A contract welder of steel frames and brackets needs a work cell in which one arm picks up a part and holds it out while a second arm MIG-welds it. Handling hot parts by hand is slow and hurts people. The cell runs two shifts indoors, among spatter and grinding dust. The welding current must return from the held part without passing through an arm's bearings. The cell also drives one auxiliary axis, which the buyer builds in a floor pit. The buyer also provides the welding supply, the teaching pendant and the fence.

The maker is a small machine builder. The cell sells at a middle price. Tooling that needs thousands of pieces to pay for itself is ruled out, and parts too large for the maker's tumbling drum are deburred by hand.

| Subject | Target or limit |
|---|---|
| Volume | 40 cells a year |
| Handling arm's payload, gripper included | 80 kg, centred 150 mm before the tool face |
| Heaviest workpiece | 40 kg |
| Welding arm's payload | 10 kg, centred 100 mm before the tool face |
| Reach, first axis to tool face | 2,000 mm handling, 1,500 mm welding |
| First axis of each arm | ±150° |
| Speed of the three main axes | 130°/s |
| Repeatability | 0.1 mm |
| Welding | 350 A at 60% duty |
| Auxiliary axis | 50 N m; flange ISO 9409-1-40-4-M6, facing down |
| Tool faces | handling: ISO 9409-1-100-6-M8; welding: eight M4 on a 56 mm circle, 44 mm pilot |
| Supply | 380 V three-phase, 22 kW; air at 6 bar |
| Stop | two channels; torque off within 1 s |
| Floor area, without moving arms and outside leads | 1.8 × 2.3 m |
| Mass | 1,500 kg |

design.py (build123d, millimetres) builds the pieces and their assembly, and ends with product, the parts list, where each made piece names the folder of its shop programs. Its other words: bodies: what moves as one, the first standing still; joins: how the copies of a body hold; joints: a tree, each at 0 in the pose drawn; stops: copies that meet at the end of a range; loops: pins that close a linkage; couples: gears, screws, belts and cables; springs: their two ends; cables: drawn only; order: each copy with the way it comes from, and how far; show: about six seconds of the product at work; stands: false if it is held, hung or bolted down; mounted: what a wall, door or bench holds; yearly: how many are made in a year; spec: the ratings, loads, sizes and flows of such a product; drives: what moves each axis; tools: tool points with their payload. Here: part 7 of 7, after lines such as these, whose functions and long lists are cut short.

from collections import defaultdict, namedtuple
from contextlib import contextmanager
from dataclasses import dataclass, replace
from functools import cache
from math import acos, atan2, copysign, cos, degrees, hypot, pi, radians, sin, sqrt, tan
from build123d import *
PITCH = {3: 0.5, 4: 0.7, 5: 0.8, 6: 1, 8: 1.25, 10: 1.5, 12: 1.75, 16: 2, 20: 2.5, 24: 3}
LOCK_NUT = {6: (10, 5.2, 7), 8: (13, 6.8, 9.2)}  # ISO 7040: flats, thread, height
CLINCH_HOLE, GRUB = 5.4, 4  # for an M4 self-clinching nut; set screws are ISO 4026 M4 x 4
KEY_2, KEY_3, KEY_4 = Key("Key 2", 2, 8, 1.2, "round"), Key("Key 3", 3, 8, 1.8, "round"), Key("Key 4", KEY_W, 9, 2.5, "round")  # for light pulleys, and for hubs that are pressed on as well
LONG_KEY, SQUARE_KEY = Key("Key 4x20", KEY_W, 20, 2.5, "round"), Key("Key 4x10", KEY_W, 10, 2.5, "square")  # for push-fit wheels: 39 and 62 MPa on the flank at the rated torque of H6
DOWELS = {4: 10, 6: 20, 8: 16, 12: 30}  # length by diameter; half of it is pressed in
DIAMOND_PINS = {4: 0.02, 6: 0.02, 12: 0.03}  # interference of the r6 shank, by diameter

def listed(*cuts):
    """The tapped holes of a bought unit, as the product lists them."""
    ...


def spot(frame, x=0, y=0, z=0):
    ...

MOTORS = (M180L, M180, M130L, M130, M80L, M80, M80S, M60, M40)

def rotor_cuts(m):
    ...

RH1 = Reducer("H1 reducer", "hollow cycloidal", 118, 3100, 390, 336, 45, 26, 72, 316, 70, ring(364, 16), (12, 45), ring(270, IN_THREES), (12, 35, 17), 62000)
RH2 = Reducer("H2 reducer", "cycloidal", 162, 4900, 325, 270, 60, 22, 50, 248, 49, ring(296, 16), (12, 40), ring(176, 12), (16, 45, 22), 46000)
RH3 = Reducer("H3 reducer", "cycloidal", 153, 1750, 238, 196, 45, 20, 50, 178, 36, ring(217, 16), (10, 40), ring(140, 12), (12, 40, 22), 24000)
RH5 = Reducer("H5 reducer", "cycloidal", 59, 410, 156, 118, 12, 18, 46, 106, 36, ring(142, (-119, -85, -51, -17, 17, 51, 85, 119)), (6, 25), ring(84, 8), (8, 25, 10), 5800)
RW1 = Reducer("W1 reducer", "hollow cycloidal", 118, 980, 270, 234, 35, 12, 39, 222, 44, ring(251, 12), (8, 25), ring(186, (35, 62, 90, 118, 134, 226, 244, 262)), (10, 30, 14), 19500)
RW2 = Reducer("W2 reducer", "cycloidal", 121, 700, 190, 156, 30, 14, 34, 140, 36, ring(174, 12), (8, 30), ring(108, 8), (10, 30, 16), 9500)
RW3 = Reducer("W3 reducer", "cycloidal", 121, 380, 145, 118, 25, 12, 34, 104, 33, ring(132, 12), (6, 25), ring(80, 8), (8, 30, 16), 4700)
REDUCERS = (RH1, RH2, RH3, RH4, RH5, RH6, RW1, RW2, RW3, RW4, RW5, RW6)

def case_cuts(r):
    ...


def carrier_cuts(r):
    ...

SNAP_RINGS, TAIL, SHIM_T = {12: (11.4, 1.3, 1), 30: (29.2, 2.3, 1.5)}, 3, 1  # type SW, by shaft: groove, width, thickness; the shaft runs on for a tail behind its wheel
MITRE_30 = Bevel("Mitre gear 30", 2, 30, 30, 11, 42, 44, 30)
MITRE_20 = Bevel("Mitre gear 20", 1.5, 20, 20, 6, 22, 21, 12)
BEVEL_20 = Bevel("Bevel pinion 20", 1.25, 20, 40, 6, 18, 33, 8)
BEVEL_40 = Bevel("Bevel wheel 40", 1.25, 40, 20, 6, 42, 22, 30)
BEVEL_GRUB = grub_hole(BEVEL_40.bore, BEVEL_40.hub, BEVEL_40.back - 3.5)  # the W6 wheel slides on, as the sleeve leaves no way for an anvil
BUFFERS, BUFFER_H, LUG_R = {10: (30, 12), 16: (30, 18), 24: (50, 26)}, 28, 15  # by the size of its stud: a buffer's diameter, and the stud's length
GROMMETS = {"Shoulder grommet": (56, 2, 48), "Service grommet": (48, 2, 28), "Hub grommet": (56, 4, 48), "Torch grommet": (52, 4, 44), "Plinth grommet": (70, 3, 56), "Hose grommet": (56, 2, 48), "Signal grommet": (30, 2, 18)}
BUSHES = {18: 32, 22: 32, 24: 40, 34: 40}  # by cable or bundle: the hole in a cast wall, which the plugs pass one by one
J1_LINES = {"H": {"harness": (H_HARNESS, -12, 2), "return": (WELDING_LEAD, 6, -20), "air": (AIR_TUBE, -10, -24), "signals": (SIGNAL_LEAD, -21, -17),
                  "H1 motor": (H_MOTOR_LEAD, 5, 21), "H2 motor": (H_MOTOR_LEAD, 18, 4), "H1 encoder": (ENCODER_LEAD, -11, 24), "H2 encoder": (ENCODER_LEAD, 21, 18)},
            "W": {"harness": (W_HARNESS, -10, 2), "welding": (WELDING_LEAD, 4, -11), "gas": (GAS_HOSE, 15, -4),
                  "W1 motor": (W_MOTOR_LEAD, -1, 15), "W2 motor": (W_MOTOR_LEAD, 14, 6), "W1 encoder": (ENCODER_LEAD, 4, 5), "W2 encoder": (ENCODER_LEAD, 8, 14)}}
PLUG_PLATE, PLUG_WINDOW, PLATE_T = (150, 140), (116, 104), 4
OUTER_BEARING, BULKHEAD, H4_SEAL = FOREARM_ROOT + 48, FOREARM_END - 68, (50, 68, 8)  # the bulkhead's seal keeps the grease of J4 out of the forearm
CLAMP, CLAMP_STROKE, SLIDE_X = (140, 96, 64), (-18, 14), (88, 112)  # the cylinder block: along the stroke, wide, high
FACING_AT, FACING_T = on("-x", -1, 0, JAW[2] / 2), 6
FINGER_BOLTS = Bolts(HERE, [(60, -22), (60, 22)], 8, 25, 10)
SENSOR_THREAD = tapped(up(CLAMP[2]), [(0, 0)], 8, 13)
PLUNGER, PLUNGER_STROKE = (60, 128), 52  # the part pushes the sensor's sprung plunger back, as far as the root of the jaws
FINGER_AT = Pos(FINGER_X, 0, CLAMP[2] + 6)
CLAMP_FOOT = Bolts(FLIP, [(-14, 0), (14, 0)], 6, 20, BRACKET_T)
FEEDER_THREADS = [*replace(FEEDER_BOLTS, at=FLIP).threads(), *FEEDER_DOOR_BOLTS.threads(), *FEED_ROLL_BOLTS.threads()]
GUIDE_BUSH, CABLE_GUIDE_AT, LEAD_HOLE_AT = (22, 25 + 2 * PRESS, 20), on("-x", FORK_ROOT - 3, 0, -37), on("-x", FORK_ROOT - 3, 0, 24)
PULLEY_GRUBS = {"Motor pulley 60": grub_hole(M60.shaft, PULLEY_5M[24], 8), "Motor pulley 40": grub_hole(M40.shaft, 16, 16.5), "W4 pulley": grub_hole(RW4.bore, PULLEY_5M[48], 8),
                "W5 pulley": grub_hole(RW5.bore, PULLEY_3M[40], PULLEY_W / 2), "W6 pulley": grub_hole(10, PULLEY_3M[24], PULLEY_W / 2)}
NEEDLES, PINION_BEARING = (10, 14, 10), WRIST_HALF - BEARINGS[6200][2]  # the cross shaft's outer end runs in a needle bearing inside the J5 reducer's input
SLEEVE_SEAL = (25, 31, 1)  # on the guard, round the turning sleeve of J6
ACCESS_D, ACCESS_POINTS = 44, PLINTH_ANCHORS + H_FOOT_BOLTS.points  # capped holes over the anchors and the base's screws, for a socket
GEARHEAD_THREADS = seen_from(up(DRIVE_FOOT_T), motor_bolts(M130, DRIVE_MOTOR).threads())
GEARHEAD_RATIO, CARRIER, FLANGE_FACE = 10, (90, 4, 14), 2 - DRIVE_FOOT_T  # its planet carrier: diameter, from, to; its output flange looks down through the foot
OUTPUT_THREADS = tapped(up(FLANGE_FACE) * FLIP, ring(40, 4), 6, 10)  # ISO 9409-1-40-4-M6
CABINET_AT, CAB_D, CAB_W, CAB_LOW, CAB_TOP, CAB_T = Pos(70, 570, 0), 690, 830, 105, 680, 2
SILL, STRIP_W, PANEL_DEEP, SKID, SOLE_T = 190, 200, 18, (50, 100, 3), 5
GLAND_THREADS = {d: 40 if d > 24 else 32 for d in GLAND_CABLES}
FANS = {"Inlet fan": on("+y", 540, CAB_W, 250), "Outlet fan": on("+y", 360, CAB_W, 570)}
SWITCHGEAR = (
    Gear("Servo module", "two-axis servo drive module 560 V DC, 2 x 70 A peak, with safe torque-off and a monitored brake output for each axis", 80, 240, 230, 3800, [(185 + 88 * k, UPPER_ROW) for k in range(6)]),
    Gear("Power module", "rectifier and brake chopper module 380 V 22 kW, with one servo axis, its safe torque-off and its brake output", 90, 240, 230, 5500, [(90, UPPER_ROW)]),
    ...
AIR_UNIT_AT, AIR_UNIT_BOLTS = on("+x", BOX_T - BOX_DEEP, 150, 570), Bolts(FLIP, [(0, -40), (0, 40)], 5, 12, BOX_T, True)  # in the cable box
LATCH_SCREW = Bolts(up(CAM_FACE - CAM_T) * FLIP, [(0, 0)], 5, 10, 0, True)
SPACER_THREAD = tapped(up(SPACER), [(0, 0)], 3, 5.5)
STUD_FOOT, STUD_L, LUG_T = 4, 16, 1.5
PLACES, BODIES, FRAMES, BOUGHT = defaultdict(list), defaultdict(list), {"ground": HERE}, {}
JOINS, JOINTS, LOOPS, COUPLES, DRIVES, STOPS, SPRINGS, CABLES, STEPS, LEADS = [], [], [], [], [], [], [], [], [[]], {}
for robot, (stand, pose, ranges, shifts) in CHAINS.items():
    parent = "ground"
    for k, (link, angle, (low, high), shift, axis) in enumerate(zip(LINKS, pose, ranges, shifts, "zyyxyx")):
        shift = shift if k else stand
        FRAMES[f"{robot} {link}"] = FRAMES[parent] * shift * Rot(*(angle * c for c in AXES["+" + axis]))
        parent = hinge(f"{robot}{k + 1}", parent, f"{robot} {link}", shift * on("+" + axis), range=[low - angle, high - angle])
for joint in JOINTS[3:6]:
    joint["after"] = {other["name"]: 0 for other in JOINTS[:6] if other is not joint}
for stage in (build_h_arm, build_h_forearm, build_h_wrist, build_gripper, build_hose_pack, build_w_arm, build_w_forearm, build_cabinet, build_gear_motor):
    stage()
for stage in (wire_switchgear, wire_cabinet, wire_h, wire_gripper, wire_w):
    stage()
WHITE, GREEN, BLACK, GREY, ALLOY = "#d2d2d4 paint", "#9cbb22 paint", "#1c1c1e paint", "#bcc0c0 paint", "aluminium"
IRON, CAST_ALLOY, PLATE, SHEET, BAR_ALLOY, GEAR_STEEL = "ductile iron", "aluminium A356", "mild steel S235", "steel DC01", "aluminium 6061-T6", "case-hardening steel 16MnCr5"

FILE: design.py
MADE = {
    (IRON, BLACK): ("H base", "W base"),
    (IRON, WHITE): ("H turret", "H lower arm", "H elbow", "W turret", "W lower arm"),
    (CAST_ALLOY, WHITE): ("W elbow",),
    (CAST_ALLOY, GREEN): ("H forearm", "H wrist body", "H wrist head", "H wrist cheek", "H wrist cover", "W fork", "W side cover", "W wrist housing"),
    ("ABS", "#d2d2d4 plastic"): ("H elbow cover", "H3 motor cover"),
    (SHEET, WHITE): ("Shoulder hood", "Shoulder lid", "Shoulder back", "H2 hub cover", "W2 hub cover"),
    (SHEET, "zinc steel"): ("W gear guard",),
    (SHEET, BLACK): ("W motor cover", "W neck cover"),
    (SHEET, GREY): ("Cabinet floor", "Cabinet roof", "Cabinet left side", "Cabinet right side", "Control strip", "Cabinet door", "Cable duct", "Cable box", "Conduit rest"),
    (PLATE, BLACK): ("Plinth floor", "Plinth hood", "Plinth hatch", "Plug plate", "Cabinet sole", "Cabinet skid", "Drive foot", "Guard post", "Guard plate", "Hose bracket", "Hose boom", "Boom block", "Cable tray"),
    (PLATE, GREY): ("Pedestal foot", "Pedestal column", "Pedestal top", "Ring bracket", "Weld boss", "Mounting rail", "Door lintel", "Door jamb"),
    (PLATE, WHITE): ("H3 hub cover", "W3 hub cover"),
    ("structural steel S355", WHITE): ("W feeder bracket",),
    (PLATE, "zinc steel"): ("Mounting plate", "Tension plate 40", "Tension plate 60"),
    (BAR_ALLOY, ALLOY): ("Gripper adapter", "Gripper beam", "Gripper lug", "Gripper end plate", "Gripper finger", "H5 bearing sleeve"),
    (BAR_ALLOY, WHITE): ("H motor plate",),
    (BAR_ALLOY, GREEN): ("W forearm tube",),
    ("TPU", "#ee7d08 plastic"): ("Jaw block", "Contact jaw"),
    ("copper", "copper"): ("Work contact",),
    ("phenolic laminate", "#5a3a20 plastic"): ("Contact bush",),
    ("spring steel", "steel"): ("Contact spring",),
    ("hardened shaft steel", "steel"): ("H4 shaft", "H5 shaft", "H6 shaft"),
    (GEAR_STEEL, "steel"): ("Motor pinion", "H4 wheel", "H5 wheel", "H6 wheel", "Train gear", "W cross shaft"),
    ("alloy steel 42CrMo4", "steel"): ("Cross shaft", "Idler shaft"),
    ("steel C45", "blackened steel"): ("H tool flange", "W trunnion"),
    ("stainless steel 303", "steel"): ("W tool flange",),
    ("FR4", "green plastic"): ("Battery board", "Brake board")}


def unit(bought, finish, grams, *cuts, material="steel", threads=(), **more):
    return {"bought": bought, "finish": finish, "material": material, "grams": round(grams, 1), "threads": [*listed(*cuts), *threads], **more}


def thread(male, d, pitch, z0, z1, y=0):
    return [{"male": male, "d": d, "pitch": pitch, "from": [0, y, z0], "to": [0, y, z1]}]


for m in MOTORS:
    sold_as = f"AC servo motor {m.frame} frame, {m.watts} W, {m.torque} N m, {m.rpm} rpm at most, with oil seal, 24 V brake {1.2 * m.torque:.1f} N m and multi-turn absolute encoder"
    for part, share, finish in (("stator", 0.62, "#2c2e32 paint"), ("rotor", 0.22, "steel"), ("brake", 0.13, "#2c2e32 paint"), ("encoder", 0.03, "black plastic")):
        BOUGHT[f"{m.name} {part}"] = unit(sold_as, finish, share * m.grams, *rotor_cuts(m) * (part == "rotor"))
for r in REDUCERS:
    sold_as = f"{r.kind} reducer {r.ratio}:1, {r.torque} N m, {r.outer} mm across, with main bearings and seals"
    share = 0.2 if r is RW1 else 0.3  # of the unit's mass, in its case; W1's is a thin ring
    BOUGHT[f"{r.name} case"] = unit(sold_as, {RH5.name: GREEN, RH2.name: WHITE, RH3.name: WHITE, RW2.name: WHITE, RW3.name: WHITE}.get(r.name, "blackened steel"), share * r.grams, *case_cuts(r))
    BOUGHT[f"{r.name} output"] = unit(sold_as, "steel", (0.98 - share) * r.grams, *carrier_cuts(r))
    BOUGHT[f"{r.name} input"] = {"bought": sold_as, "material": "steel", "finish": "steel"}
for g in (MITRE_30, MITRE_20, BEVEL_20, BEVEL_40):
    BOUGHT[g.name] = {"bought": f"hardened and lapped bevel gear, module {g.module}, {g.teeth} teeth, bore {g.bore} with keyway", "material": "steel", "finish": "steel"}
BOUGHT[BEVEL_40.name].update(bought=f"{BOUGHT[BEVEL_40.name]['bought']} and M{GRUB} thread", threads=listed(BEVEL_GRUB))
for d in SNAP_RINGS:
    BOUGHT[f"Snap ring {d}"] = {"bought": f"circlip for shafts, flat snap ring SW {d}", "material": "spring steel", "finish": "blackened steel", "flexible": True}
    BOUGHT[f"Shim ring {d}"] = {"bought": f"shim washer {d} x {d + 6} x {SHIM_T}", "material": "steel", "finish": "steel"}
for g in SWITCHGEAR:
    BOUGHT[g.name] = unit(g.bought, "dark grey plastic", g.grams, material="PC V0")

TORCH, WIRE_FEEDER = "robot MIG torch 350 A, air-cooled, with collision sensor and cable swivel", "four-roll wire feeder 24 V 65 W, with gas valve"
AIR_CLAMP, SWING_LATCH = "wide-opening pneumatic gripper cylinder, bore 40, 6 bar, with end switches and a pilot-operated check valve on its closing port", "quarter-turn cabinet latch with sprung detent handle"
PART_SENSOR, GEARHEAD = f"part-present switch 24 V with sprung plunger, {PLUNGER_STROKE} stroke, M8 stud", f"planetary gearhead 130 frame, {GEARHEAD_RATIO}:1, with output flange"
MAIN_SWITCH, STOP_BUTTON, DOOR_HINGE = "rotary main switch 380 V 63 A, 64 plate", "emergency stop button 22 mm, two channels", "weld-on lift-off hinge 60 x 12"
BOUGHT.update({
    **{k.name: {"bought": f"parallel key {k.w} x {k.w} x {k.length}, {k.ends} ends", "material": "steel C45", "finish": "steel"} for k in (KEY_2, KEY_3, KEY_4, LONG_KEY, SQUARE_KEY)},
    "Bore ring 35": {"bought": "circlip for bores DIN 472, 35 x 1.5", "material": "spring steel", "finish": "blackened steel", "flexible": True},
    "H4 shaft seal": unit("radial shaft seal {} x {} x {}".format(*H4_SEAL), "black rubber", 20, material="rubber FKM"),
    **{f"Lock nut M{size}": {"bought": f"ISO7040 M{size}"} for size in LOCK_NUT},
    "Clinch nut": {"bought": "CLINCH M4"},
    "Set screw, thread lock": {"bought": f"ISO4026 M{GRUB}x{GRUB}"},
    "Grease plug": unit("socket plug M10, coated with thread sealant", "blackened steel", 5, threads=thread(True, 10, 1.5, 0, -10)),
    **{f"Dowel {d}x{length}": {"bought": f"ISO2338 {d}x{length}"} for d, length in DOWELS.items()},
    **{f"Diamond pin {d}x{DOWELS[d]}": unit(f"diamond locating pin {d} x {DOWELS[d]}, hardened and ground, shank r6", "steel", d * d * DOWELS[d] / 200) for d in DIAMOND_PINS},
    **{f"Stop buffer M{size}": unit(f"stop pin {d} x {BUFFER_H} of steel 10.9 in a urethane sleeve, M{size} stud", "black rubber", d * d / 10 + 2 * size, threads=thread(True, size, PITCH[size], 0, -length)) for size, (d, length) in BUFFERS.items()},
    "Needle bearing": unit("drawn cup needle bearing HK1010, {} x {} x {}".format(*NEEDLES), "steel", 4),
    "Sleeve seal": unit("self-adhesive wiper ring {} x {} x {}".format(*SLEEVE_SEAL), "black rubber", 0.4, material="rubber FKM"),
    "Access cap": unit(f"blanking grommet for a {ACCESS_D} hole", "black rubber", 5, material="rubber EPDM"),
    "Floor anchor": unit("wedge anchor M12 x 100 with nut and washer", "zinc steel", 45),
    "Floor anchor long": unit("wedge anchor M12 x 115 with nut and washer", "zinc steel", 58),
    "Motor pulley 60": unit("timing pulley HTD 5M, 24 teeth, bore 14 with keyway", ALLOY, 45, PULLEY_GRUBS["Motor pulley 60"], material="aluminium"),

    "Motor pulley 40": unit("timing pulley HTD 3M, 24 teeth, bore 8 with keyway", ALLOY, 20, PULLEY_GRUBS["Motor pulley 40"], material="aluminium"),
    "W4 pulley": unit("timing pulley HTD 5M, 48 teeth, bore 54 with keyway", ALLOY, 105, PULLEY_GRUBS["W4 pulley"], material="aluminium"),
    "W5 pulley": unit("timing pulley HTD 3M, 40 teeth, bore 20 with keyway", ALLOY, 32, PULLEY_GRUBS["W5 pulley"], material="aluminium"),
    "W6 pulley": unit("timing pulley HTD 3M, 24 teeth, bore 10 with keyway", ALLOY, 13, PULLEY_GRUBS["W6 pulley"], material="aluminium"),
    "W4 belt": unit("toothed belt HTD 5M, 12 wide, 410 long", "black rubber", 20, material="rubber"),
    "W5 belt": unit("toothed belt HTD 3M, 9 wide, 732 long", "black rubber", 16, material="rubber"),
    "W6 belt": unit("toothed belt HTD 3M, 9 wide, 540 long", "black rubber", 12, material="rubber"),
    "Torch sensor": unit(TORCH, "chrome", 700),
    "Torch holder": unit(TORCH, "black plastic", 500),
    "Torch neck": unit(TORCH, "black rubber", 150, material="copper"),
    "Torch nozzle": unit(TORCH, "brass", 100, material="copper"),
    "Wire feeder": unit(WIRE_FEEDER, "black plastic", 4200, *FEEDER_THREADS),
    "Feeder door": unit(WIRE_FEEDER, "#b4181c plastic", 200, material="PC"),
    "Feed rolls": unit(WIRE_FEEDER, "dark grey paint", 450),
    "Clamp cylinder": unit(AIR_CLAMP, "#8c9090 paint", 2000, SENSOR_THREAD, material="aluminium"),
    "Clamp slide": unit(AIR_CLAMP, ALLOY, 850, *replace(FINGER_BOLTS, at=FINGER_AT).threads()),
    "Clamp check valve": unit(AIR_CLAMP, ALLOY, 60, material="aluminium"),
    "Part sensor": unit(PART_SENSOR, "black plastic", 110, threads=thread(True, 8, 1.25, 0, -10)),
    "Sensor plunger": unit(PART_SENSOR, "black plastic", 70, material="PA6"),
    "Welding lug": unit("tubular cable lug M8, 50 mm2", "tin", 35, material="copper"),
    "Hose junction": unit("junction box IP65, with air coupling and 24 V socket", "#c4c4c6 paint", 600, material="aluminium"),
    "Solenoid valve": unit("5/3 solenoid valve 24 V 1 W, closed centre", "#a8a4ac plastic", 260, material="aluminium"),
    "Hose clamp": unit("hose clamp NW48", "black plastic", 180, *replace(CLAMP_FOOT, grip=4).threads(), material="PA6-GF30"),
    "Hose ring": unit("sliding hose holder NW48", "black plastic", 400, *replace(CLAMP_FOOT, grip=4).threads(), material="PA6-GF30"),
    "Tool socket": unit("heavy-duty socket, 10 poles, 24 V", "dark grey paint", 220, material="aluminium"),
    "Base plug": unit("heavy-duty keyed connector 24B, 500 V: six modules, each of three poles for 40 A (70 A peak) and four for 10 A", "grey paint", 780, material="aluminium"),
    "Signal plug": unit("heavy-duty keyed connector 16A, shielded, 50 poles, 50 V 5 A", "grey paint", 220, material="aluminium"),
    "Encoder cells": unit("two lithium cells ER14505 3.6 V in a holder, each with its own lead and plug", "#1560b0 plastic", 45, material="PP"),
    "Harness junction": unit("covered strip of twenty double-deck terminals on a rail, 6 mm2, 800 V 41 A", "black plastic", 700, material="PA6 V0"),
    "Terminal box": unit("terminal box IP67 with keyed sockets, 500 V 35 A", "black plastic", 220, material="PA6 V0"),
    **{name: unit(f"split grommet {bore_d} for a {hole} hole", "black rubber", hole / 6, material="rubber NBR") for name, (hole, _, bore_d) in GROMMETS.items()},
    **{f"Harness bush {d}": unit(f"split strain relief grommet for a cable of {d}", "black rubber", 6, material="rubber NBR") for d in BUSHES},
    **{f"{r.name[:2]} cable bush": unit(f"split strain relief grommet for {len(J1_LINES[r.name[0]])} cables in a {r.bore} bore", "black rubber", r.bore ** 2 / 90, material="rubber NBR") for r in (RH1, RW1)},
    "Cable cleat": unit("split cable clamp for four lines, with metal sleeves at its screws", "black plastic", 40, material="PA6-GF30"),
    "Cable guide bush": unit("polymer plain bush {} x {} x {}".format(*GUIDE_BUSH), "dark grey plastic", 3, material="POM"),
    "Braking resistor": unit("braking resistor 15 ohm, 800 V, 2500 W, in a ventilated steel housing, with thermal switch", "zinc steel", 6000),
    "Reset button": unit("push button 22 mm, 24 V, for the safety reset", "#1560b0 plastic", 35, material="PA6 V0", threads=thread(True, 22, 1, -CAB_T, -42)),
    "Gate socket": unit("round keyed socket 22 mm, 24 V, eight poles, for the fence's gate switches", "chrome", 45, threads=thread(True, 22, 1, -CAB_T, -22)),
    "Earth stud": unit("earth weld stud M6 x 16 with collar", "zinc steel", 6, material=PLATE, threads=thread(True, 6, 1, STUD_FOOT, STUD_L)),
    "Earth lug": unit("ring terminal M6, 10 mm2", "tin", 4, material="copper"),
    "Air elbow": unit("bulkhead elbow M22 x 1 for an air hose", "brass", 150, material="brass", threads=thread(True, 22, 1, -CAB_T, -16)),
    "Air service unit": unit("air filter and regulator G1/4, 6 bar, with shut-off valve and 24 V pressure switch", "dark grey paint", 600, *AIR_UNIT_BOLTS.threads(), material="aluminium"),
    "Hose end": unit("flanged end fitting NW48, with air ports, 24 V sockets and an insulated 400 A stud", "black paint", 300, material="aluminium"),
    "Jaw sleeve": unit("flanged spacer sleeve 8.4 x 12 x 35", "zinc steel", 18),
    "Jaw facing": unit(f"woven brake lining without wire, resin-bonded, {FACING_T} thick, cut to shape", "dark grey plastic", 36, material="phenolic laminate"),
    "Board spacer": unit("spacer M3 x 8, male and female", "brass", 2, SPACER_THREAD, material="brass", threads=thread(True, 3, 0.5, 0, -PLATE_T)),
    "Gearhead": unit(GEARHEAD, BLACK, 5000, *GEARHEAD_THREADS),
    "Gearhead output": unit(GEARHEAD, "steel", 800, OUTPUT_THREADS),
    "Gearhead input": unit(GEARHEAD, "steel", 250),
    "Main switch": unit(MAIN_SWITCH, "#e8a818 plastic", 250, material="PA6 V0", threads=thread(True, 22, 1, -CAB_T, -62)),
    "Main switch knob": unit(MAIN_SWITCH, "#a8141c plastic", 30, material="PA6 V0"),
    "Power lamp": unit("pilot lamp 22 mm, LED 24 V 0.5 W", "#ff6a10 plastic", 25, material="PC V0", threads=thread(True, 22, 1, -CAB_T, -42)),
    "Stop button": unit(STOP_BUTTON, "#d8c818 plastic", 60, material="PA6 V0", threads=thread(True, 22, 1, -CAB_T, -47)),
    "Stop button head": unit(STOP_BUTTON, "#c01820 plastic", 15, material="PA6 V0"),
    "Key switch": unit("key switch 22 mm, 24 V, two channels: automatic or teaching", "chrome", 60, threads=thread(True, 22, 1, -CAB_T, -42)),
    "Pendant socket": unit("round keyed connector 22 mm, 24 V, with its plug", "chrome", 90, threads=thread(True, 22, 1, -CAB_T, -22)),
    "Panel nut": unit("panel nut M22 x 1", "zinc steel", 12, threads=thread(False, 22, 1, 0, 6)),
    "Corner hinge": unit("cabinet corner hinge 40 mm", "black paint", 70, material="zinc"),
    "Door hinge pin": unit(DOOR_HINGE, GREY, 40, material=PLATE),
    "Door hinge eye": unit(DOOR_HINGE, GREY, 40, material=PLATE),
    "Latch body": unit(SWING_LATCH, "black plastic", 110, material="zinc", threads=thread(True, 22, 1, -CAB_T, -PANEL_DEEP, 40)),
    "Latch handle": unit(SWING_LATCH, "black plastic", 90, *LATCH_SCREW.threads(), material="zinc"),
    "Latch cam": unit("latch cam 74 long", "zinc steel", 45),
    **{f"Cable gland {d}": unit(f"cable gland M{size}, insert for {d}", "black plastic", size - 2, material="PA6", threads=thread(True, size, 1.5, 0, -10)) for d, size in GLAND_THREADS.items()},
    **{f"Gland nut M{size}": unit(f"lock nut M{size} x 1.5", "black plastic", size / 8, material="PA6", threads=thread(False, size, 1.5, 0, 6)) for size in GLAND_THREADS.values()},
    "Door seal": unit("self-adhesive EPDM foam strip 10 x 6", "black rubber", 22, material="foam"),
    "Strip seal": unit("self-adhesive EPDM foam strip 10 x 6", "black rubber", 4, material="foam"),
    **{name: unit(f"filter fan 24 V 9 W, 100 m3/h, 150 square, as {name.lower()}", "#bcc0c0 plastic", 600, material="ABS V0") for name in FANS}})


def move(h, w, jaws, seconds, **more):
    axes = {f"{robot}{k + 1}": angle for robot, angles in (("H", h), ("W", w)) for k, angle in enumerate(angles)}
    return {"move": {**axes, **{f"{end} jaw {k}": jaws for end in ("front", "rear") for k in (1, 2)}}, "seconds": seconds, **more}


HOME, H_PICKS, H_HOLDS, (SHUT, OPEN) = (0,) * 6, (25, 61, 2, -5, -33, 25), (-35, 36, 17, 20, -110, 65), CLAMP_STROKE

product = {
    "name": "Robot welding cell with a six-axis handling arm and a six-axis welding arm",
    "yearly": 40,
    "pieces": {**{name: {"folder": name.lower().replace(" ", "_"), "material": material, "finish": finish} for (material, finish), names in MADE.items() for name in names}, **BOUGHT},
    "bodies": dict(BODIES),
    "joins": JOINS,
    "joints": JOINTS,
    "loops": LOOPS,
    "couples": COUPLES,
    "drives": DRIVES,
    "stops": STOPS,
    "springs": SPRINGS,
    "tools": [{"on": "H tool flange-1", "at": spot(FRAMES["H tool"]), "payload_kg": 80}, {"on": "W tool flange-1", "at": spot(FRAMES["W tool"]), "payload_kg": 10}],
    # Rails. 380 V three-phase, 50 A, in cores of 10 mm2: mains lead, main switch, line filter with breaker, two contactors in series, power module.
    #   560 V DC, 40 A, two cores of 10 mm2: from the power module along the six servo modules. 24 V, 20 A: power supply, fed from the line filter.
    # Motors. Servo modules 1 to 3 drive H1 to H6, and 4 to 6 drive W1 to W6, at up to 70 A an axis; the power module drives the gear motor.
    #   Motor cables (6 mm2 for H1 and H2, 27 A; 2.5 mm2 for H3, 10 A; 1.5 mm2 or less for the rest) and encoder cables go to each arm's two terminal strips
    #   in the cabinet, and from these a power and an encoder cable to the base's two plugs. From the plugs, the leads of motors 1 and 2 run through J1
    #   to their sockets, and a harness to the elbow's terminal box, where the other motors' leads start.
    #   The power module's chopper feeds the braking resistor: 43 kW at 800 V, and 2.5 kW on average; its thermal switch trips the module.
    # Brakes, 24 V, 5 A for H and the gear motor and 3 A for W, fused at 10 A: through the auxiliary contacts of both contactors to the brake board's two
    #   relays, which the controller switches, and on to the modules, which release each axis's brake by itself. Springs set them.
    # Encoders: 5 V from their module, 3.6 V from the battery board.
    # Safety relay: both stop buttons, the fence's gates (at the gate socket), the pendant's enabling switch and the key switch each have two channels of their own.
    #   The key selects the gates in automatic running and the enabling switch in teaching; the stop buttons always act, and the reset button ends a stop.
    #   Its instant contacts cut the feeder drive's 24 V, stop the welding supply, and make the controller stop the axes and set their brakes;
    #   after 0.5 s its delayed ones cut the modules' torque and drop both contactors, and with them the brakes' 24 V.
    #   Lamp, pendant and a third contact of the key switch, for the teaching speed: controller. Fans: 24 V supply.
    # Valves, end switches and part sensors: controller, through conduit, J1 and hose pack.
    # Feeder motor, 2.7 A, and gas valve: feeder drive, through W's power cable and harness; it also starts the welding supply.
    # Collision sensor: controller, through W's encoder cable, harness and torch cable.
    # Earth: mains lead to the earth bar; studs on the cabinet's body, strip and door and on both bases; each motor's frame by its lead.
    # Air, 6 bar: elbow, service unit with pressure switch, conduit, J1, hose pack, hose end, two valves, two tubes to the check valve on each clamp.
    # Welding current, 350 A at 60% duty in 70 mm2, and gas in a hose of its own: through the pedestal, J1 and the lower arm to the feeder, then through J4 and J6 to the torch.
    #   It returns from the part through the two work contacts, the hose pack, H's J1 and the conduit, insulated from both arms.
    "cables": CABLES,
    "order": STEPS[0],
    "show": [
        move(H_PICKS, (-30, 0, 0, 0, 0, 0), OPEN, 1.4),
        move(H_PICKS, (-30, 0, 0, 0, 0, 0), SHUT, 0.5),
        move(H_HOLDS, (-69, 60, -42, 15, 10, -60), SHUT, 1.6),
        move(H_HOLDS, (-69, 79, -47, 10, -5, -60), SHUT, 0.6),
        move(H_HOLDS, (-75, 57, -17, -10, -12, 20), SHUT, 1.6, steady=True),
        move(H_HOLDS, (-75, 20, -15, 0, 0, 0), SHUT, 0.6),
        move(HOME, HOME, 0, 1.3)],
    "stands": False,
    "mounted": ["Plinth floor-1", "Pedestal foot-1", "Cabinet sole-1", "Drive foot-1", *(name for name in BODIES["ground"] if name.startswith("Floor anchor"))],
    "spec": {"grams": 1279000, "volts": 380, "watts": 22000},
}
